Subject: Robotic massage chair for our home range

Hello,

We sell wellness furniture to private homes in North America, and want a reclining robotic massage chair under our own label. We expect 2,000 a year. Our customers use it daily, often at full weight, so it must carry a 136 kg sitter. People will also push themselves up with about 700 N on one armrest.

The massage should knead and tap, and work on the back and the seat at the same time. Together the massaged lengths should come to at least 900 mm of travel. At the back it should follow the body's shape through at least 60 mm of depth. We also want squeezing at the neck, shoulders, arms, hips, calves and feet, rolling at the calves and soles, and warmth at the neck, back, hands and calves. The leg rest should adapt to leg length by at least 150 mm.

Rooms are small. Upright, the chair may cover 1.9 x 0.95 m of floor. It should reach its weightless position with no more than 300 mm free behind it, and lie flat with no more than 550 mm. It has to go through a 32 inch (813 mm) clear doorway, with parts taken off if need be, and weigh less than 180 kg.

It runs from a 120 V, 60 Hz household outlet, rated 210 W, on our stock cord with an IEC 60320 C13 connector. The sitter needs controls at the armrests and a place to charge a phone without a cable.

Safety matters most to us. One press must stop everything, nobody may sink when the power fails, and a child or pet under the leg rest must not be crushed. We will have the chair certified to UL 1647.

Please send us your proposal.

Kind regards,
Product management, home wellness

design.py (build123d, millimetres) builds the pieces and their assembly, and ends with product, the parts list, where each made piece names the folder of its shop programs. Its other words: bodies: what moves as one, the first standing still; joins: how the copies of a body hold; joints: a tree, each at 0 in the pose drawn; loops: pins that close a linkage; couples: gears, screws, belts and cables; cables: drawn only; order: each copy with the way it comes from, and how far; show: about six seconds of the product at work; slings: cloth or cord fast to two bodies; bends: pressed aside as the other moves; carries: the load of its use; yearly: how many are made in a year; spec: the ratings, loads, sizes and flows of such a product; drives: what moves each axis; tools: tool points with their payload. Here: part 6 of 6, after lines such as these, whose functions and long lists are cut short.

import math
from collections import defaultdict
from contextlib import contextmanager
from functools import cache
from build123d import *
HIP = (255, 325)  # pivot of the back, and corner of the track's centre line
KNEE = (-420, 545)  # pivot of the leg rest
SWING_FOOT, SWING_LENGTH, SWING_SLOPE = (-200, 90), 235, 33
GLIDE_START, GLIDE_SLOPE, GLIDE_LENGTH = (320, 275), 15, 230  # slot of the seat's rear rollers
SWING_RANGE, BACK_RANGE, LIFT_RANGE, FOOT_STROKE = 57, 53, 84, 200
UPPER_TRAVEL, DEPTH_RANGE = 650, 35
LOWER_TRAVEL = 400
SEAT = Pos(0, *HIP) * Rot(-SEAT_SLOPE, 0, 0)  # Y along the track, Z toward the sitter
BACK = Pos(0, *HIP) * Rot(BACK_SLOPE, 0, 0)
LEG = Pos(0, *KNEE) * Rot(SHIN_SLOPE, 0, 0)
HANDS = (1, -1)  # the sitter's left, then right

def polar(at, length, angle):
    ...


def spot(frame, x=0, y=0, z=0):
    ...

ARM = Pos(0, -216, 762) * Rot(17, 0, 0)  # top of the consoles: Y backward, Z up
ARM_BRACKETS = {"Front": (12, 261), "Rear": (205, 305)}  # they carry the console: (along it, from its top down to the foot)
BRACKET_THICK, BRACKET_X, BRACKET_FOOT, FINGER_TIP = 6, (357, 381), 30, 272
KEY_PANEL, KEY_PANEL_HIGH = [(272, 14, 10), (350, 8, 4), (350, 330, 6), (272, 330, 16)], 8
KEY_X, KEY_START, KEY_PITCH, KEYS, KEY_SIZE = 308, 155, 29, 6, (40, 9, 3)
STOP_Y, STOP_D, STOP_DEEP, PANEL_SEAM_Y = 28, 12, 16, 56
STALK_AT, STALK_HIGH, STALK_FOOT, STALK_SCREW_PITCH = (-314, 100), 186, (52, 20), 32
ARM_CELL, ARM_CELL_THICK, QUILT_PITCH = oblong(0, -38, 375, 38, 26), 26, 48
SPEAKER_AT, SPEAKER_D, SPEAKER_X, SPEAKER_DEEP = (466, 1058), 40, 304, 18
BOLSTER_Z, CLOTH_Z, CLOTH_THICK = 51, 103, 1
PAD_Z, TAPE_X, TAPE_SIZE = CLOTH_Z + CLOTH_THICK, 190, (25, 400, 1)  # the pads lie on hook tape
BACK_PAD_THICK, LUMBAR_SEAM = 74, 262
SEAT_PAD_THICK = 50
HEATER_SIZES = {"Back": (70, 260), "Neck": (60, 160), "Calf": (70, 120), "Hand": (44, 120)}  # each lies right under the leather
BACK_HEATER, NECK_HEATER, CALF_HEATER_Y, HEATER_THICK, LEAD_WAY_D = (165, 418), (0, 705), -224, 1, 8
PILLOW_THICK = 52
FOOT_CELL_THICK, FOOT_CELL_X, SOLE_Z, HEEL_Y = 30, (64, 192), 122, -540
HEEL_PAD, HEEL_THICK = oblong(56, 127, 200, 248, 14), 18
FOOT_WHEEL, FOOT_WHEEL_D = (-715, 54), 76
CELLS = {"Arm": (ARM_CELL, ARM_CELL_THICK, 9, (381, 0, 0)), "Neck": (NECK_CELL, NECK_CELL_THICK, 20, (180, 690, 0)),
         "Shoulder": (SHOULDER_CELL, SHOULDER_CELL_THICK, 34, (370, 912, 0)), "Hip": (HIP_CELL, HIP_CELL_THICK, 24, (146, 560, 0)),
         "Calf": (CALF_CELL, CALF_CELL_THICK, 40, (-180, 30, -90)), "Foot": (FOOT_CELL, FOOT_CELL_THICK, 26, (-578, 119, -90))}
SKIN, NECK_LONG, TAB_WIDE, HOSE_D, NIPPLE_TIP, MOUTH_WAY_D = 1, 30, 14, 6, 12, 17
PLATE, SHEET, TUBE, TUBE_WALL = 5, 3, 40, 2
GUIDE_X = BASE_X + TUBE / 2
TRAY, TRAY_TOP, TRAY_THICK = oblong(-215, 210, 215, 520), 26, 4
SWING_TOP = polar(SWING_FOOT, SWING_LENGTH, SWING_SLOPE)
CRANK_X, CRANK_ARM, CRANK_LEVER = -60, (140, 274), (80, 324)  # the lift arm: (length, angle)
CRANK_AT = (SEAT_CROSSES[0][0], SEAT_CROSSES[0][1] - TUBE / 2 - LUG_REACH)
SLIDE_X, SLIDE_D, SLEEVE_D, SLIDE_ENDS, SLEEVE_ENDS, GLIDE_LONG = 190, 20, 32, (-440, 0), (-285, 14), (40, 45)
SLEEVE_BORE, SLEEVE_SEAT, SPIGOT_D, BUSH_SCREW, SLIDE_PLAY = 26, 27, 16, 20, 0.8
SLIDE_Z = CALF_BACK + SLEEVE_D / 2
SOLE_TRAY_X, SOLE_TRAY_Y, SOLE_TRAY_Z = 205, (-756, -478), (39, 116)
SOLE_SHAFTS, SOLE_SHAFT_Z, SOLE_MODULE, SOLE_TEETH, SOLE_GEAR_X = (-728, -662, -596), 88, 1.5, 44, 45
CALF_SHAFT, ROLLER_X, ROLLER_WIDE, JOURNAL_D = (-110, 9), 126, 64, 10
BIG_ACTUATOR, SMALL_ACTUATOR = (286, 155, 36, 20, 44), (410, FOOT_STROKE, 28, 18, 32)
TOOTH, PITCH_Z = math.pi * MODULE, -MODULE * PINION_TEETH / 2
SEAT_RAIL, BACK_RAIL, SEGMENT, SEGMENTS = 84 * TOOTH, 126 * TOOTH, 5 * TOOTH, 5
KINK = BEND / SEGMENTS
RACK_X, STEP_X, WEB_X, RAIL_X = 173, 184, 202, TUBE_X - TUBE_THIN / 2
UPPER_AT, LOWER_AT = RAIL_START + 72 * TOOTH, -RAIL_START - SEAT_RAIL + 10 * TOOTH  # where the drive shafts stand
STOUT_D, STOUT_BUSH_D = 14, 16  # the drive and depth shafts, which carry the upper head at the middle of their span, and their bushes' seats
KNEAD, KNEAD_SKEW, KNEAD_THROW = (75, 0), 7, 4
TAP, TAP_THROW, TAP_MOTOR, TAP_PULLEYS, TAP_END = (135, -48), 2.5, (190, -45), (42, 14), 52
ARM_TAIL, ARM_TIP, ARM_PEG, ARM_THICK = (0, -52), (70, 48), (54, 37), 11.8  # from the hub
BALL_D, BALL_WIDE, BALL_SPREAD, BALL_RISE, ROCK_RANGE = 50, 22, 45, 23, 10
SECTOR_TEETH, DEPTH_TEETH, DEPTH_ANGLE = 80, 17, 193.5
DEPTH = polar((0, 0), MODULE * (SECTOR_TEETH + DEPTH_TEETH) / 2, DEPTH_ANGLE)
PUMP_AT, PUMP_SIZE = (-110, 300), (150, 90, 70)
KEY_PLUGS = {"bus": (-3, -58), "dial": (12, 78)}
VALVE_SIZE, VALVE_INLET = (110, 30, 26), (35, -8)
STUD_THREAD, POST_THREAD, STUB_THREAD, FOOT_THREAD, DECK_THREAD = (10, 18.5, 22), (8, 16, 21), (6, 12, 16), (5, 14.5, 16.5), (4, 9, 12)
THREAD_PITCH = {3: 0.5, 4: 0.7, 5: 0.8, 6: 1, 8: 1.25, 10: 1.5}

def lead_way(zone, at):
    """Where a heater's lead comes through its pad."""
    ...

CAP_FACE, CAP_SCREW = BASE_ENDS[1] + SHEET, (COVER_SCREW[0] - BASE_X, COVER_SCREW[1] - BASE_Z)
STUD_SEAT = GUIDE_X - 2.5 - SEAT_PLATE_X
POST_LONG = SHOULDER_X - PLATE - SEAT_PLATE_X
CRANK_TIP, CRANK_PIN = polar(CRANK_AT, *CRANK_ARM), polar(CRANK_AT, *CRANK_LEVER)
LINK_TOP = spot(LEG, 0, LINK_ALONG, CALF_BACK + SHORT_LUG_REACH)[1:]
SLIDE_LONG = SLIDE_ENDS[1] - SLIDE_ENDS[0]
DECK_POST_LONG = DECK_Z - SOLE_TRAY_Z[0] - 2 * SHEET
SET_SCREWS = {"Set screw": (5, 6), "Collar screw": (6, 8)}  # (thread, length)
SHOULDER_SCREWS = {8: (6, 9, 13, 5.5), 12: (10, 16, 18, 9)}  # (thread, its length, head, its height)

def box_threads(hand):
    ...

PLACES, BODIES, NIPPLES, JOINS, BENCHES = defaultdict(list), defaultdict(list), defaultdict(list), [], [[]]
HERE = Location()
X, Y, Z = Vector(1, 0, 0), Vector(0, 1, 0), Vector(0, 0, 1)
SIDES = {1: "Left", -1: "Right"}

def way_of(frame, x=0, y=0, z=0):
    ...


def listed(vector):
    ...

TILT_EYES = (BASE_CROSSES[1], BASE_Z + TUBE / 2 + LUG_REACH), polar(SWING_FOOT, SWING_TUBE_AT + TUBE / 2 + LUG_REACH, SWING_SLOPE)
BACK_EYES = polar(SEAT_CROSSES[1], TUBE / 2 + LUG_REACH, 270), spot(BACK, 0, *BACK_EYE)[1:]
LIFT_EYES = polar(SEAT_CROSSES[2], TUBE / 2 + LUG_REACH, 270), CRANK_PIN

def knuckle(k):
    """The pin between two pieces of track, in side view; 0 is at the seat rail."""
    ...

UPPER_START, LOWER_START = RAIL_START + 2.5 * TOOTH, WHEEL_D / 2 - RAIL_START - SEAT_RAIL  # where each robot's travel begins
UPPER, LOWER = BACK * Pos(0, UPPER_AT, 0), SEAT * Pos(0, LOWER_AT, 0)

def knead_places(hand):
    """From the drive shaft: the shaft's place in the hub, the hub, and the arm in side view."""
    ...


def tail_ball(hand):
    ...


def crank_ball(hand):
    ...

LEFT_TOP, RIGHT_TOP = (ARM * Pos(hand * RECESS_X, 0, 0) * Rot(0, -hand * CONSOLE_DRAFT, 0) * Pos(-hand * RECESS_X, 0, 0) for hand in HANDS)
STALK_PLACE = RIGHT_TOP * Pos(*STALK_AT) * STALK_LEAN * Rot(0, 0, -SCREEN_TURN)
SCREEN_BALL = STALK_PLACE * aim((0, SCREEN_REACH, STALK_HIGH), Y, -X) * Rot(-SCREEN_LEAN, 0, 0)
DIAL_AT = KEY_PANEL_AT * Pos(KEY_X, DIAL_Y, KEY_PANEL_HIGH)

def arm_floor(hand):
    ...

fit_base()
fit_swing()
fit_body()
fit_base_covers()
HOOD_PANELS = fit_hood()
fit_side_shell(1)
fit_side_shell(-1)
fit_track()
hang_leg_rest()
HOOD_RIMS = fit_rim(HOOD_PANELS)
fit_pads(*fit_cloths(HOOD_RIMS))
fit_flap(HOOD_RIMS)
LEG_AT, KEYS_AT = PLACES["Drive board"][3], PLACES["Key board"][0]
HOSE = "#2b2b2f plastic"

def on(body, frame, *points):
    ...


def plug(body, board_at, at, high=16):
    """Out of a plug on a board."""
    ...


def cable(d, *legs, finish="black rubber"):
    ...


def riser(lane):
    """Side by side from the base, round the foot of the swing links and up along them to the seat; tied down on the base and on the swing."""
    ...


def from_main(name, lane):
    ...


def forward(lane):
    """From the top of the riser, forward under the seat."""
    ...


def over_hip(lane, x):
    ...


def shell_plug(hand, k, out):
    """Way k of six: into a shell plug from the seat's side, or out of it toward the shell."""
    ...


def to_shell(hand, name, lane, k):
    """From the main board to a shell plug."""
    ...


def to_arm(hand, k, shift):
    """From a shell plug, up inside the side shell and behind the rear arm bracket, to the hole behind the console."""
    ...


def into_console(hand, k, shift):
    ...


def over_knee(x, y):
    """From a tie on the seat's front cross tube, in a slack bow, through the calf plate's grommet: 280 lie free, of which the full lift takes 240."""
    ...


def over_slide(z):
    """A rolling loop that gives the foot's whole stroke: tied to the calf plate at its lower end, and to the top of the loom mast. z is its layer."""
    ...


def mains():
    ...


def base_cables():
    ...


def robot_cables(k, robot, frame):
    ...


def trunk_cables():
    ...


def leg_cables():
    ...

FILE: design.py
def arm_cables():
    """Each lead of a side shell parts at the shell plug."""
    tip, along = FINGER_TIP + 4, ARM_BRACKETS["Rear"][0]
    stalk = on("seat", RIGHT_TOP, (-337, 272, -28), (-tip - 4, along + 22, -21), (-tip, along, -20), (STALK_AT[0] + 30, STALK_AT[1] + 36, -16),
               (STALK_AT[0] + 30, STALK_AT[1] + 30, 0)) + on("seat", STALK_PLACE, (6, 22, 50), (6, 16, 100))
    stop = on("seat", LEFT_TOP, (338, 256, -22), (tip + 4, along + 20, -20), (tip, along, -20), (286, 130, -24), (284, 60, -7), (284, 32, -7), (292, 18, -16), (KEY_X - 3, 22, -20),
              (KEY_X, STOP_Y - 2, KEY_PANEL_HIGH - STOP_DEEP))
    cables = [cable(d, to_shell(hand, name, lane, k))
              for d, hand, name, lane, k in ((4, 1, "keys", 12, 3), (3, 1, "stop", 11, 4), (4, -1, "screen", 5, 3), (3, -1, "charger", 6, 4))]
    for hand, lane in zip(HANDS, (7.25, 8.25)):
        to_hand = on("seat", HERE, (hand * 280, 44, 400), (hand * 280, 68, 516), (hand * 281, 78, 606))
        cables += [cable(2.5, to_shell(hand, "heaters", lane, 5)),
                   cable(2.5, shell_plug(hand, 5, True), to_hand,
                         on("seat", arm_floor(hand), (-hand * 16, 300, ARM_CELL_THICK + 2), (0, 150, ARM_CELL_THICK + 0.5)))]
    return [*cables, cable(4, into_console(1, 3, -1), on("seat", LEFT_TOP, (322, 282, -22)), plug("seat", KEYS_AT, KEY_PLUGS["bus"], 12)[::-1]),
            cable(3, into_console(1, 4, 4), stop),
            cable(2, plug("seat", KEYS_AT, KEY_PLUGS["dial"], 14), on("seat", DIAL_AT, (8, 22, -24), (0, 4, -20), (0, 0, -7.5))),
            cable(4, into_console(-1, 3, -1), stalk, on("screen", SCREEN_BALL, (14, -48, -2), (14, -44, 14))),
            cable(3, into_console(-1, 4, 4), on("seat", RIGHT_TOP, (-320, 278, -24), (-KEY_X, 280, 0)))]


def back_cables():
    cables, face = [], PAD_Z + BACK_PAD_THICK
    for hand, lane in zip(HANDS, (7, 8)):
        side_run = on("back", BACK, (hand * 196, 160, -80), (hand * 221, 222, -64), (hand * 240, 254, -40), (hand * 238, 600, -4), (hand * 280, 680, 40),
                      (hand * 300, 725, 130)) + on("back", HERE, (hand * (SPEAKER_X - 6), SPEAKER_AT[0], SPEAKER_AT[1] - SPEAKER_D / 2))
        x, y = lead_way("Back", (hand * BACK_HEATER[0], BACK_HEATER[1]))
        heat = on("back", BACK, (hand * 150, 90, -40), (x, 60, 60), (x, 100, CLOTH_Z - 2), (x, y - 20, PAD_Z), (x, y, PAD_Z + 14), (x, y, face - 10),
                  (x, y + 6, face - 0.5))
        cables += [cable(3, from_main("speakers", lane), over_hip(lane, hand * 186), side_run),
                   cable(3, from_main("heaters", lane + 0.5), over_hip(lane + 0.5, hand * 160)[:3], heat)]
    x, y = lead_way("Neck", NECK_HEATER)
    neck = on("back", BACK, (BACK_HEATER[0], BACK_HEATER[1] + HEATER_SIZES["Back"][1] / 2, face - 0.5), (130, 580, face + 1), (60, 604, face),
              (x + 14, y - 2, face - 2), (x, y, face + 12), (x, y, face + PILLOW_THICK - 10), (x, y + 6, face + PILLOW_THICK - 0.5))
    return [*cables, cable(2.5, neck)]


def valve_cables():
    """The coils' cable and the pump's hose to each bank."""
    outlet, cables = on("base", Pos(*PUMP_AT, TRAY_TOP), (0, -50, 50), (10, -68, 50), (90, -66, 54), (170, -60, 52)), []
    for k, (bank, body) in enumerate(zip(PLACES["Valve bank"], ("seat", "seat", "calf"))):
        for d, lane, start, end, finish in ((4, 9 + k / 2, from_main(f"valves {k + 1}", 9 + k / 2), (-14 + 28 * (k == 2), 13, 16), "black rubber"),
                                            (HOSE_D, 13 + 0.82 * k, outlet + riser(13 + 0.82 * k), (*VALVE_INLET, VALVE_SIZE[2]), HOSE)):
            x = 86 + 7.5 * lane
            way = [on("seat", HERE, (x, -8, 200), (x, -32, 220), (x, -125, 220)), on("seat", HERE, (x, 40, 205), (x, 105, 215)),
                   forward(lane) + on("seat", HERE, (x, -280, 268)) + over_knee(96, -30 - 4 * d) + on("calf", LEG, (84, -50, 8), (0, -60, 22), (-76, -150, 14))][k]
            cables.append(cable(d, start, way, on(body, bank, (end[0], end[1] + 8 * (d < HOSE_D), end[2] + 16), end), finish=finish))
    return cables


def hoses():
    """From the eighteen valves to the nipple of every air cell. A hose that starts on another is teed off it."""
    front, rear, calf = PLACES["Valve bank"]
    runs = []

    def port(body, bank, at):
        return on(body, bank, (at, 0, VALVE_SIZE[2]), (at, 0, VALVE_SIZE[2] + 18))

    def nipple(kind, k):
        return on(*NIPPLES[kind][k], (0, 0, NIPPLE_TIP + 16), (0, 0, NIPPLE_TIP))

    for k, hand in enumerate(HANDS):
        def mirrored(body, frame, *points):
            return on(body, frame, *((hand * x, y, z) for x, y, z in points))

        for way, at in enumerate((7, 21, 35)):
            runs += [port("seat", front, hand * at) + mirrored("seat", HERE, (168 + 6 * way, -150, 276), (168 + 6 * way, -60, 286)) + shell_plug(hand, way, False)]
            pad_side = [(290, 330, 30), (294, 345 + 7 * way, 110), (280 - 7 * way, 420, 120), (280 - 7 * way, 556, 120)]
            end = [mirrored("back", BACK, (288, 586, 146)) + nipple("Shoulder", 2 * k), mirrored("back", BACK, (268, 590, 146)) + nipple("Shoulder", 2 * k + 1),
                   mirrored("back", BACK, (262, 660, 150), (244, 690, 206)) + nipple("Neck", k)][way]
            runs += [port("seat", rear, hand * at) + mirrored("seat", HERE, (178 - 6 * way, 170, 256))
                     + mirrored("back", BACK, (178 - 6 * way, 10, -52), (200 - 6 * way, 150, -62), (222, 226 + 6 * way, -52), (250, 256 + 6 * way, -22), *pad_side)
                     + end]
        over_calf = on("calf", LEG, (-100, -186, 14), (0, -198, 16)) if hand > 0 else []
        hip_tee, foot_tee = mirrored("seat", HERE, (272, 184, 540)), mirrored("foot", HERE, (46, -540, 84))
        runs += [shell_plug(hand, 0, True) + mirrored("seat", HERE, (276, 30, 380), (277, 120, 470), (278, 178, 512)) + hip_tee + nipple("Hip", 2 * k),
                 hip_tee + mirrored("seat", HERE, (230, 188, 574)) + nipple("Hip", 2 * k + 1),
                 shell_plug(hand, 1, True) + mirrored("seat", HERE, (280, 50, 380), (280, 140, 520), (280, 166, 610), (296, 166, 634)) + nipple("Arm", 2 * k + 1),
                 to_arm(hand, 2, -6) + mirrored("seat", ARM, (344, 320, -76), (338, 396, -78), (316, 414, -77)) + nipple("Arm", 2 * k),
                 port("calf", calf, hand * 21) + over_calf + mirrored("calf", LEG, (88, -200, 4)) + nipple("Calf", 2 * k),
                 port("calf", calf, hand * 35) + over_calf + mirrored("calf", LEG, (160, -196, 6)) + nipple("Calf", 2 * k + 1),
                 port("calf", calf, hand * 7) + on("calf", LEG, (-60, -206, 16), (40, -208, 14)) + over_slide(-34 + 6.5 * k) + foot_tee
                 + mirrored("foot", HERE, (56, -566, 70)) + nipple("Foot", 2 * k),
                 foot_tee + mirrored("foot", HERE, (100, -536, 58), (168, -560, 60)) + nipple("Foot", 2 * k + 1)]
    return [cable(HOSE_D, run, finish=HOSE) for run in runs]


# Rails and what they feed:
#   110 to 120 V mains, 2 A: inlet, fuse and switch in the live core, then the supply's sheathed lead; earth to the supply and to its own screw in the base tray.
#   24 V, 8.5 A from the supply to the main board, where each branch has its fuse:
#     standing, 1 A: logic, Hall encoders, home switches, potentiometers and sensors of all boards; each board makes its own 5 V from it;
#     behind the stop relay: the bridges of each drive board (5 A), the 18 valve coils (2 A), and the neck, back and hand heaters (2 A).
#   5 V, 6 A from the supply: screen with its audio amplifier (12 W, fused at 3 A) and charger (13 W, fused at 3 A).
#   Base drive board: pump, tilt, back and lift actuators; its sensor plug is spare. Upper: knead, travel, tap and depth motors, limit sensor.
#   Lower: knead, travel and tap motors, limit sensor, and the bumper switch that finds the upper robot.
#   Leg drive board: sole motor, foot actuator, calf motor, calf heaters, four pinch strips and the toe sensor.
#   Each bridge carries the tilt actuator's 3.75 A with 0.5 W of loss; each motor's cable also carries its encoder and its home switch or potentiometer.
#   The name plates of all loads add up to 710 W, against the chair's rated 210 W. The controller runs them in turn: one posture drive, air and heat take 180 W;
#   two robots that knead or tap as they travel, the rollers and the air take 195 W at working load, with the heaters on in their pauses.
#   The stop switch on the key panel lies in series with the relay's coil, and a watchdog drops the relay if the controller hangs: drives and heat are cut,
#   the worms hold, the valves vent, and all counts are kept. On a pinch signal the relay stays in, and the drive board backs its actuator off.
CABLES = [*mains(), *base_cables(), *trunk_cables(), *robot_cables(0, "upper", UPPER), *robot_cables(1, "lower", LOWER), *leg_cables(), *arm_cables(),
          *back_cables(), *valve_cables(), *hoses()]


# ---- The product

GRAPHITE, SILVER, BLACK, LEATHER = "#6c6d72 paint", "#c9ccd1 paint", "#1d1d20 plastic", "#2b2b2f leather"


def made(material, finish, *names, **words):
    return {name: {"folder": name.lower().replace(" ", "_"), "material": material, "finish": finish, **words} for name in names}


def handed(*names):
    return [f"{hand} {name}" for name in names for hand in SIDES.values()]


def bought(sold_as, material, finish, grams, **words):
    return {"bought": sold_as, "material": material, "finish": finish, "grams": grams, **words}


def thread(d, start, end, male=False, pitch=None):
    return {"male": male, "d": d, "pitch": pitch or THREAD_PITCH[d], "from": list(start), "to": list(end)}


def standard_parts():
    norms = {"Tapping screw ": "TAPPING ", "Cap screw ": "ISO4762 ", "Pan screw ": "ISO7045 ", "Clip ": "DIN6799 ", "Bearing ": "BEARING "}
    parts = {}
    for name in PLACES:
        size = name.removesuffix(" inner").removesuffix(" outer").split()[-1]
        parts |= {name: {"bought": norm + size} for start, norm in norms.items() if name.startswith(start)}
        if size == "F6801":
            parts[name] = bought("flanged ball bearing F6801, 12 x 21 x 5", "steel", "steel", 3.3)
        if name.startswith("Circlip "):
            parts[name] = bought(f"circlip DIN 471, {size}", "spring steel", "blackened steel", round(float(size) ** 2 / 320, 1), flexible=True)
        if name.startswith("Pin "):
            d, grip = map(float, size.split("x"))
            parts[name] = bought(f"clevis pin ISO 2341, {d:g} x {grip + 3.3:g}, grooved", "steel", "zinc steel", round(d * d * (grip + 10) / 162))
        if name.startswith("Shoulder screw"):
            d, long, *_ = SHOULDER_SCREWS[int(size.split("x")[0])]
            parts[name] = bought(f"shoulder screw ISO 7379, {size}, M{d}", "steel", "blackened steel", round(d * d * 0.4),
                                 threads=[thread(d, (0, 0, 0), (0, 0, -long), True)])
        if name.startswith("Bush "):
            parts[name] = bought(f"flanged plain bearing, {size}, for 80 MPa", "PA6-GF30", "#55585c plastic", 1)
        if name.startswith("Tube plug"):
            parts[name] = bought(f"ribbed plug for box tube {size} x {TUBE_WALL}", "LDPE", BLACK, 4)
        if name.startswith("Grommet"):
            parts[name] = bought(f"rubber grommet for a {size} mm hole", "rubber", "black rubber", 2)
    return parts


# Worm gearmotors, each with two Hall channels: (hand, watts, the motor's rpm, ratio, grams). A worm that locks itself passes 45%.
GEARMOTORS = {"Travel": (1, 40, 1700, 80, 950), "Knead": (1, 50, 2250, 75, 1000), "Depth": (-1, 40, 1700, 80, 950), "Calf": (-1, 25, 1500, 50, 850),
              "Sole": (-1, 25, 1260, 60, 850)}
WORM_TORQUE = {name: 0.45 * ratio * watts / (rpm * math.pi / 30) for name, (_, watts, rpm, ratio, _) in GEARMOTORS.items()}


def gearmotors():
    parts = {}
    for name, (hand, watts, _, ratio, grams) in GEARMOTORS.items():
        sold_as = f"worm gear motor 24 V {watts} W {ratio}:1 with Hall encoder{', home switch' * (name in ('Knead', 'Depth'))} and hollow shaft"
        sold_as += f", bore {STOUT_D}" * (name in ("Travel", "Depth"))
        parts[f"{name} motor"] = bought(sold_as, "steel", "zinc steel", grams, threads=[thread(4, *ends) for ends in box_threads(hand)])
        parts[f"{name} motor output"] = bought(sold_as, "steel", "steel", 90)
    return parts


BIG_ACTUATOR_SOLD, SMALL_ACTUATOR_SOLD = (f"linear actuator 24 V {rating}, with Hall encoder, potentiometer and end switches"
                                          for rating in ("90 W 8 kN, stroke 155", "25 W 1 kN, holds 2.5 kN, stroke 200"))
TAP_MOTOR_SOLD, ENCODER_SOLD = "DC motor 24 V 40 W 2000 rpm", "rotary encoder 5 V, 6 mm D shaft"
BALL_JOINT_SOLD, TAP_LINK_SOLD = "friction ball mount 1 N m, 14 mm ball", "link M4 with one ball joint and one self-aligning eye on a ball bearing 624-2Z"

PIECES = {
    **made("mild steel S235", "black paint", "Base tray", "Base rail", "Base cross", "Lug", "Short lug", "Swing lug", "Power bracket", "Mains guard",
           "Mains baffle", "Cover stay", "Swing link", "Seat plate", "Seat cross",
           "Seat tube", "Shell post", "Back cross", "Back plate", "Back tube", "Hoop", "Hood bar", "Lift hub", "Lift arm", "Lift link", "Calf bracket",
           "Knee plate", "Sole bracket",
           "Foot cross", "Pivot boss", "Sling rail", "Loom mast", "Shell plate"),
    **made("mild steel S235", "black paint", "Rail cap", threads=[thread(4, (*CAP_SCREW, SHEET), (*CAP_SCREW, 0))]),
    **made("mild steel S235", "black paint", "Deck post", threads=[thread(4, (0, 0, DECK_POST_LONG), (0, 0, DECK_POST_LONG - DECK_THREAD[1]))]),
    **made("structural steel S355", "black paint", "Guide plate", "Swing tube", "Calf plate", "Shoulder plate", "Front arm bracket", "Rear arm bracket"),
    **made("mild steel S235", "black paint", "Slide sleeve", threads=[thread(3, (0, SLEEVE_D / 2, BUSH_SCREW), (0, SLEEVE_SEAT / 2, BUSH_SCREW))]),
    **made("mild steel S235", "black paint", "Slide rail", threads=[thread(8, (0, 0, SLIDE_LONG), (0, 0, SLIDE_LONG - POST_THREAD[1]))]),
    **made("mild steel S235", "black paint", "Shoulder post", threads=[thread(8, (0, 0, POST_LONG), (0, 0, POST_LONG - POST_THREAD[1]))]),
    **made("mild steel S235", "black paint", "Roller stud", threads=[thread(10, (0, 0, STUD_SEAT), (0, 0, STUD_SEAT - STUD_THREAD[1]))]),
    **made("mild steel S235", "black paint", "Sole tray",
           threads=[thread(6, *((hand * x, FOOT_WHEEL[0], FOOT_WHEEL[1] - SOLE_TRAY_Z[0] - SHEET) for x in (SOLE_TRAY_X + SHEET, SOLE_TRAY_X)))
                    for hand in HANDS]),
    **made("mild steel S235", "zinc steel", "Upper carriage", "Lower carriage", "Lower cheek", "Rocker", "Seat shelf",
           "Back shelf", "Stalk plate", "Mains lid", "Sling bar", "Sole deck", "Flap plate"),
    **made("hardened shaft steel", "steel", "Drive shaft", "Depth shaft", "Knead shaft", "Tap shaft", "Calf shaft", "Sole shaft"),
    **made("free-cutting steel 11SMnPb30", "zinc steel", "Wheel stub", "Knead hub", "Head bar"),
    **made("steel C45", "blackened steel", "Depth pinion", "Upper cheek"),
    **made("sintered steel", "steel", "Travel pinion"),
    **made("aluminium 6061-T6", "aluminium", "Tap pulley", "Motor pulley"),
    **made("aluminium 6061-T6", "#2a2a2d paint", "Stalk", "Stalk foot"),
    **made("PA6-GF30", BLACK, *handed("seat rail", "back rail", "segment"), "Knead arm"),
    **made("acetal (POM)", "#ecebe4 plastic", "Guide wheel", "Sole gear", "Roller", "Calf roller", "Slide bush", "Glide ring", "Thrust collar"),
    **made("rubber NR", "#b5532a plastic", "Massage ball"),
    **made("ABS", GRAPHITE, *handed("side panel", "hood panel", "calf cap"), "Hood centre", "Foot tub"),
    **made("ABS", SILVER, *handed("side trim", "hood trim"), "Toe trim", "Key", "Dial"),
    **made("ABS", BLACK, *handed("side carrier", "shoulder carrier", "console", "base trim", "speaker grille"), "Base cover", "Rear cover", "Handle",
           "Calf tray", "Key panel", "Screen holder"),

    **made("foam", LEATHER, *handed("arm fin", "hood rim", "calf wall"), "Inner pad", "Welt", "Back pad", "Seat pad", "Back bolster", "Seat bolster", "Pillow",
           "Flap weight", "Shoulder wing", "Calf lining", "Sole pad", "Heel pad", "Knee roll", "Calf divider", "Foot top"),
    **made("fabric", LEATHER, *(f"{kind} cell" for kind in CELLS), *(f"{kind} cell twin" for kind in CELLS if kind != "Arm")),
    **made("fabric", "#1d1d20 fabric", "Roller cloth", "Head cloth", "Hip cloth", "Seat cloth", "Front cloth", "Centre strap", "Calf cloth", "Sole cloth"),
    **made("leather", LEATHER, "Pillow flap", "Rear skirt", "Back panel", "Pillow panel"),
    **made("FR4", "green", "Main board", "Drive board", "Key board"),
    **standard_parts(),
    **gearmotors(),
    "Washer 8": {"bought": "ISO7089 M8"},
    "Toothed washer": bought("toothed lock washer DIN 6797, 4.3", "steel", "zinc steel", 0.2),
    **{name: {"bought": f"ISO4026 M{d}x{length}"} for name, (d, length) in SET_SCREWS.items()},
    "Fuse nut": {"bought": "ISO4035 M12x1"},
    "Guide roller": {"bought": "BEARING 6201"},
    "Mains switch": {"bought": "SWITCH rocker"},
    "Lock nut": {"bought": "ISO4032 M6"},
    "Clinch nut": {"bought": "CLINCH M4"},
    "Magnet": {"bought": "MAGNET 6x3"},
    "Rubber foot": bought("screw-on rubber foot 34 x 20, with a steel washer moulded in", "rubber", "black rubber", 20),
    "Wide washer": bought("washer ISO 7093, 8", "steel", "zinc steel", 6),
    "Spring pin": bought("slotted spring pin ISO 8752, 3 x 18", "spring steel", "blackened steel", 0.6),
    "Drive pin": bought("slotted spring pin ISO 8752, 4 x 20", "spring steel", "blackened steel", 1.3),
    "Hose nipple": bought("hose nipple for 6 mm air hose", "TPU", BLACK, 0.4),
    "Hook tape": bought("hook and loop tape 25 x 400, both halves", "fabric", "#1d1d20 fabric", 5),
    "Shell plug": bought("snap-in plug and socket, 24 V 5 A, with three air couplings", "PA6", BLACK, 30),
    "Stop switch": bought("latching stop switch 24 V 2 A, normally closed, 12 mm, snap-in", "PA6", SILVER, 4),
    "Toe sensor": bought("pinch sensor mat 5 V, 280 x 90", "rubber", "black rubber", 55),
    "Ball bush": bought("flanged plain bearing, 8x24", "PA6-GF30", "#55585c plastic", 1),
    "Strain relief": bought("strain relief plate 140 x 40, with cable ties", "PA6", BLACK, 25),
    "Encoder nut": bought("panel nut M7 x 0.75", "steel", "zinc steel", 0.8, threads=[thread(7, (0, 0, 2), (0, 0, 0), pitch=0.75)]),
    "Bumper switch": bought("safety edge switch 5 V, 60 mm", "rubber", "black rubber", 6),
    "Knuckle washer": bought("washer ISO 7093, 3", "steel", "zinc steel", 0.3),
    "Earth tag": bought("ring terminal 4 mm, for the earth lead", "brass", "brass", 0.4),
    "Spacer": bought("nylon spacer 3.2 x 6 x 5", "PA6", "white plastic", 0.1),
    "Collar": bought("shaft collar DIN 705, 14 mm", "steel", "zinc steel", 30, threads=[thread(6, (0, 12.5, 6), (0, STOUT_D / 2, 6))]),
    "Caster": bought("nylon wheel 50 x 20", "PA6", BLACK, 28),
    "Foot wheel": bought("nylon wheel 76 x 16", "PA6", BLACK, 40),
    "Belt": bought("elastic polyurethane flat belt 12 x 1.2, welded endless in place 8% short", "TPU", "black rubber", 4),
    "Tap link": bought(TAP_LINK_SOLD, "steel", "zinc steel", 20),
    "Link ball": bought(TAP_LINK_SOLD, "steel", "steel", 5),
    "Crank bearing": bought(TAP_LINK_SOLD, "steel", "steel", 10),
    "Tail sleeve": bought("steel spacer sleeve 4.3 x 7 x 16", "steel", "zinc steel", 3),
    "Washer 4": {"bought": "ISO7089 M4"},
    "Tail nut": {"bought": "ISO10511 M4"},
    "Tap motor": bought(TAP_MOTOR_SOLD, "steel", "zinc steel", 270, threads=[thread(3, (0, hand * 14.5, 0), (0, hand * 14.5, -6)) for hand in HANDS]),
    "Tap rotor": bought(TAP_MOTOR_SOLD, "steel", "steel", 140),
    "Actuator case": bought(BIG_ACTUATOR_SOLD, "aluminium", BLACK, 1900),
    "Actuator rod": bought(BIG_ACTUATOR_SOLD, "steel", "chrome", 450),
    "Foot actuator case": bought(SMALL_ACTUATOR_SOLD, "aluminium", BLACK, 900),
    "Foot actuator rod": bought(SMALL_ACTUATOR_SOLD, "steel", "chrome", 250),
    "Inlet": bought("mains inlet IEC 60320 C14, 250 V 10 A", "PA6", BLACK, 14),
    "Fuse holder": bought("panel fuse holder with fuse 5 x 20, 250 V T4A", "PA6", BLACK, 8, threads=[thread(12, (0, 0, 0), (0, 0, -12), True, 1)]),
    "Supply": bought("sealed switching supply 240 W with sheathed leads, 110 to 120 V in, 24 V 8.5 A and 5 V 6 A out", "aluminium", "aluminium", 900),
    "Air pump": bought("diaphragm air pump 24 V 30 W 45 kPa, on rubber feet", "PA6", BLACK, 1700),
    "Valve bank": bought("bank of six solenoid air valves 24 V 2 W, vented when off", "PA6", "white plastic", 260),
    "Hall sensor": bought("Hall limit sensor 5 V, in its holder", "PA6", BLACK, 9),
    "Pinch strip": bought("pinch sensor strip 5 V, 400 mm", "rubber", "black rubber", 25),
    **{f"{zone} heater": bought(f"heating pad 24 V {watts} W with thermostat and thermal fuse", "felt", "grey felt", 12)
       for zone, watts in (("Neck", 5), ("Back", 8), ("Hand", 3), ("Calf", 4))},
    "Encoder": bought(ENCODER_SOLD, "steel", "zinc steel", 3, threads=[thread(7, (0, 0, -2), (0, 0, 4), True, 0.75)]),
    "Encoder shaft": bought(ENCODER_SOLD, "aluminium", "aluminium", 1),
    "Charger": bought("wireless charging pad 5 V 10 W", "PC", BLACK, 70),
    "Screen": bought("8 inch touchscreen 5 V 5 W", "PC", "#3c3d41 plastic", 380, threads=[thread(3, (0, hand * 13, 0), (0, hand * 13, 6)) for hand in HANDS]),
    "Ball stud": bought(BALL_JOINT_SOLD, "steel", "chrome", 14),
    "Ball socket": bought(BALL_JOINT_SOLD, "PA6", BLACK, 8),
    "Speaker": bought("loudspeaker 40 mm, 4 ohm 3 W", "steel", BLACK, 45),
    **{name: bought("piping cord 4.4 mm, covered", "fabric", "#c9ccd1 fabric", 6) for name in handed("piping", "seat piping")},
}


def hinge(name, on, moves, at, span=None, axis=X, **words):
    """A place in side view lies on the middle plane."""
    return {"name": name, "type": "hinge", "on": on, "moves": moves, "at": listed((0, *at) if len(tuple(at)) == 2 else at), "axis": listed(axis),
            **({"range": list(span)} if span else {}), **words}


def slide(name, on, moves, at, axis, span, **words):
    return hinge(name, on, moves, at, span, axis, type="slide", **words)


def loop(first, second, at, **words):
    return {"between": [first, second], "at": listed(at), "axis": listed(X), **words}


JOINTS = [
    hinge("tilt", "base", "swing", SWING_FOOT, (0, SWING_RANGE)),
    hinge("seat pitch", "swing", "seat", SWING_TOP),
    hinge("recline", "seat", "back", HIP, (0, BACK_RANGE), -X),
    hinge("leg lift", "seat", "calf", KNEE, (0, LIFT_RANGE), -X),
    slide("leg extension", "calf", "foot", spot(LEG, 0, SLEEVE_ENDS[0], SLIDE_Z), way_of(LEG, y=-1), (0, FOOT_STROKE), after={"leg lift": LIFT_RANGE}),
    slide("upper travel", "back", "upper carriage", UPPER.position, way_of(BACK, y=1), (UPPER_START - UPPER_AT, UPPER_START - UPPER_AT + UPPER_TRAVEL)),
    hinge("upper depth", "upper carriage", "upper head", UPPER.position, (0, DEPTH_RANGE)),
    slide("lower travel", "seat", "lower carriage", LOWER.position, way_of(SEAT, y=1), (LOWER_START - LOWER_AT, LOWER_START - LOWER_AT + LOWER_TRAVEL)),
    hinge("depth shaft", "upper carriage", "depth shaft", spot(UPPER, 0, *DEPTH)),
    hinge("calf rollers", "calf", "calf shaft", spot(LEG, 0, *CALF_SHAFT)),
    *(hinge(name, "foot", f"sole shaft {k + 1}", (y, SOLE_SHAFT_Z))
      for k, (name, y) in enumerate(zip(("toe rollers", "sole rollers", "heel rollers"), SOLE_SHAFTS))),
    hinge("lift arm", "seat", "lift arm", (CRANK_X, *CRANK_AT)),
    hinge("lift link", "lift arm", "lift link", (CRANK_X, *CRANK_TIP)),
    hinge("dial", "seat", "dial", DIAL_AT.position, axis=way_of(DIAL_AT, z=1)),
    {**hinge("screen", "seat", "screen", SCREEN_BALL.position, axis=way_of(SCREEN_BALL, z=1), holds_by=["Ball stud-1", "Ball socket-1"]), "type": "ball",
     "range": {"tilt": [-10, 10], "lean": [-10, 10], "turn": [-90, 90]}},
]
LOOPS = [loop("base", "seat", (GUIDE_X + PLATE / 2, *GLIDE_START), type="slot", along=listed((0, *polar((0, 0), 1, GLIDE_SLOPE)))),
         loop("lift link", "calf", (CRANK_X, *LINK_TOP))]
COUPLES = [{"follows": "depth shaft", "drive": "upper depth", "ratio": -SECTOR_TEETH / DEPTH_TEETH, "between": ["Depth pinion-1", "Upper cheek-2"]},
           *({"follows": name, "drive": "sole rollers", "ratio": -1, "between": [f"Sole gear-{k}", "Sole gear-2"]}
             for name, k in (("toe rollers", 1), ("heel rollers", 3)))]

for name, on, pushes, x, (rear, tip) in (("tilt", "base", "swing", 0, TILT_EYES), ("back", "seat", "back", -CRANK_X, BACK_EYES),
                                         ("lift", "seat", "lift arm", CRANK_X, LIFT_EYES)):
    slack = BIG_ACTUATOR[0] - math.dist(rear, tip)
    JOINTS += [hinge(f"{name} actuator", on, f"{name} actuator", (x, *rear)),
               slide(f"{name} rod", f"{name} actuator", f"{name} rod", (x, *tip), (Vector(0, *tip) - Vector(0, *rear)).normalized(),
                     (slack, slack + BIG_ACTUATOR[1]))]
    LOOPS.append(loop(f"{name} rod", pushes, (x, *tip)))

for hand in HANDS:
    chain = ["seat", *(f"{SIDES[hand].lower()} segment {k + 1}" for k in range(SEGMENTS))]
    JOINTS += [hinge(body, chain[k], body, (hand * RAIL_X, *knuckle(k)), (-KINK - 4, 0.5)) for k, body in enumerate(chain[1:])]
    LOOPS.append(loop("back", chain[-1], (hand * RAIL_X, *knuckle(SEGMENTS)), type="slot", along=listed(way_of(BACK, y=1))))

for k, (robot, frame, head, rail) in enumerate((("upper", UPPER, "upper head", "Left back rail-1"), ("lower", LOWER, "lower carriage", "Left seat rail-1"))):
    JOINTS += [hinge(f"{robot} drive", f"{robot} carriage", f"{robot} drive", frame.position),
               *(hinge(f"{robot} {name}", head, f"{robot} {name}", spot(frame, 0, *at))
                 for name, at in (("knead", KNEAD), ("tap", TAP), ("tap rotor", TAP_MOTOR)))]
    COUPLES += [{"follows": f"{robot} drive", "drive": f"{robot} travel", "ratio": math.degrees(1 / PITCH_Z), "between": [f"Travel pinion-{2 * k + 1}", rail]},
                {"follows": f"{robot} tap rotor", "drive": f"{robot} tap", "between": [f"Motor pulley-{k + 1}", f"Tap pulley-{k + 1}"],
                 "belt": f"Belt-{k + 1}"}]
    for hand in HANDS:
        limb, arm_at = f"{robot} {SIDES[hand].lower()}", frame * knead_places(hand)[2]
        normal = way_of(arm_at, z=1)
        JOINTS += [hinge(f"{limb} arm", f"{robot} knead", f"{limb} arm", arm_at.position, axis=normal),
                   hinge(f"{limb} rocker", f"{limb} arm", f"{limb} rocker", spot(arm_at, *ARM_TIP), (-ROCK_RANGE, ROCK_RANGE), normal, holds_by="load"),
                   hinge(f"{limb} link", f"{limb} arm", f"{limb} link", (frame * tail_ball(hand)).position, (-20, 20), normal, type="ball", slack=True)]
        LOOPS.append(loop(f"{limb} link", f"{robot} tap", (frame * crank_ball(hand)).position, type="ball"))


def drive(joint, motor, number, rated, speed, peak=1.3):
    """peak is how many times the rated load the driver's current limit allows."""
    fixed, moving = {"Actuator": ("case", "rod"), "Foot actuator": ("case", "rod"), "Tap": ("motor", "rotor")}.get(motor, ("motor", "motor output"))
    return {"joint": joint, "by": [f"{motor} {fixed}-{number}", f"{motor} {moving}-{number}"], "rated": round(rated, 1), "peak": round(rated * peak, 1),
            "speed": speed, "brake": motor != "Tap"}


# Speeds are those without load; the posture rods then run at 7 mm a second, and at 3.5 under full load. Their shortest levers are 100, 114 and 70 mm.
# The tilt has the actuator's whole 8 kN; the drive board limits recline and leg lift to 6 kN.
DRIVES = [drive("tilt", "Actuator", 1, 800, 3.4, 1), drive("recline", "Actuator", 2, 680, 2.7, 1), drive("leg lift", "Actuator", 3, 420, 4.5, 1),
          drive("leg extension", "Foot actuator", 1, 1000, 15),
          drive("upper depth", "Depth", 1, 0.95 * WORM_TORQUE["Depth"] * SECTOR_TEETH / DEPTH_TEETH, 30),
          drive("calf rollers", "Calf", 1, WORM_TORQUE["Calf"], 180), drive("sole rollers", "Sole", 1, WORM_TORQUE["Sole"], 126)]
for k, robot in enumerate(("upper", "lower"), 1):
    DRIVES += [drive(f"{robot} travel", "Travel", k, 0.95 * WORM_TORQUE["Travel"] * 1000 / -PITCH_Z, 54),
               drive(f"{robot} knead", "Knead", k, WORM_TORQUE["Knead"], 180, 1), drive(f"{robot} tap", "Tap", k, 0.5, 3900)]

# The rated sitter, and the shares of that weight on back, leg rest and each of the robots' four arms; the seat bears the rest.
SITTER_KG, TRUNK_KG, SHINS_KG, BALL_KG = 136, 40, 16, 10

# The upper robot's arms push the back's cloths out; the lower robot reaches the seat's with its balls only.
CLOTH_PRESSERS = {"Rocker": 2, "Knead arm": 2, "Shoulder screw 8x25": 4, "Shoulder screw 8x12": 2}

# Tilt and recline each run their whole range alone. Together, the controller keeps recline under 53 less 0.76 x tilt, so that the back clears the base;
# it reads both from the actuators' potentiometers, and needs no count for it.
WEIGHTLESS, STRETCHED = {"tilt": 50, "recline": 10, "leg lift": 75}, {"tilt": 10, "recline": 42, "leg lift": 75}


def scene(posture, extension, upper, lower, depth, turns, seconds):
    turning = dict.fromkeys(("upper knead", "lower knead", "calf rollers", "sole rollers"), 360 * turns) | dict.fromkeys(("upper tap", "lower tap"),
            720 * turns)
    return {"move": posture | {"leg extension": extension, "upper travel": upper, "lower travel": lower, "upper depth": depth} | turning, "seconds": seconds}


product = {
    "name": "Robotic massage chair",
    "yearly": 2000,
    "pieces": PIECES,
    "bodies": dict(BODIES),
    # "glue" is adhesive foam tape under trims, grilles, calf caps, key panel, key board and sensors, and contact adhesive under foam, cloth and air cells.
    # The seat and back pads lift off their hook tape. "weld" between two skins of an air cell is a high-frequency seam.
    # "press" of a bearing F6801 on its shaft is the transition fit of a ground h6 seat, behind a circlip.
    "joins": JOINS,
    "joints": JOINTS,
    "loops": LOOPS,
    "couples": COUPLES,
    "drives": DRIVES,
    "bends": [*([cloth, f"{name}-{k + 1}"] for cloth in ("Roller cloth-1", "Head cloth-1") for name, count in CLOTH_PRESSERS.items() for k in range(count)),
              *(["Seat cloth-1", f"Massage ball-{k}"] for k in range(5, 9))],
    "slings": [["Hip cloth-1", "back", "seat"], ["Centre strap-1", "back", "seat"], ["Rear skirt-1", "base", "back"]],
    "cables": CABLES,
    # Machine screws and set screws on the robots and roller shafts go in with thread locker. Slides, pins and racks are greased.
    "order": BENCHES[0],
    "tools": [{"on": "Seat pad-1", "at": listed(spot(SEAT, 0, -350, PAD_Z + SEAT_PAD_THICK)), "payload_kg": SITTER_KG - TRUNK_KG - SHINS_KG - 4 * BALL_KG},
              {"on": "Back pad-1", "at": listed(spot(BACK, 0, 400, PAD_Z + BACK_PAD_THICK)), "payload_kg": TRUNK_KG},
              {"on": "Heel pad-1", "at": [0, HEEL_Y - HEEL_THICK, 190], "payload_kg": SHINS_KG},
              *({"on": f"Massage ball-{k + 1}", "at": listed(PLACES["Massage ball"][k].position), "payload_kg": BALL_KG} for k in (0, 2, 4, 6))],
    "carries": [{"on": ["Seat pad-1"], "newtons": round(SITTER_KG * 9.81)}],
    "show": [scene(WEIGHTLESS, 0, 0, 0, 0, 0, 1.6), scene(WEIGHTLESS, 150, 150, 120, 18, 1, 1.2), scene(WEIGHTLESS, 150, -300, 300, 18, 3, 2),
             scene(STRETCHED, 190, -100, 100, 0, 4, 1.4)],
    "spec": {"size": [1690, 828, 1250], "grams": 148000, "volts": 120, "watts": 210,
             "hot": {f"{name}-{k + 1}": 45 for name in PLACES if name.endswith("heater") for k in range(len(PLACES[name]))}},
}
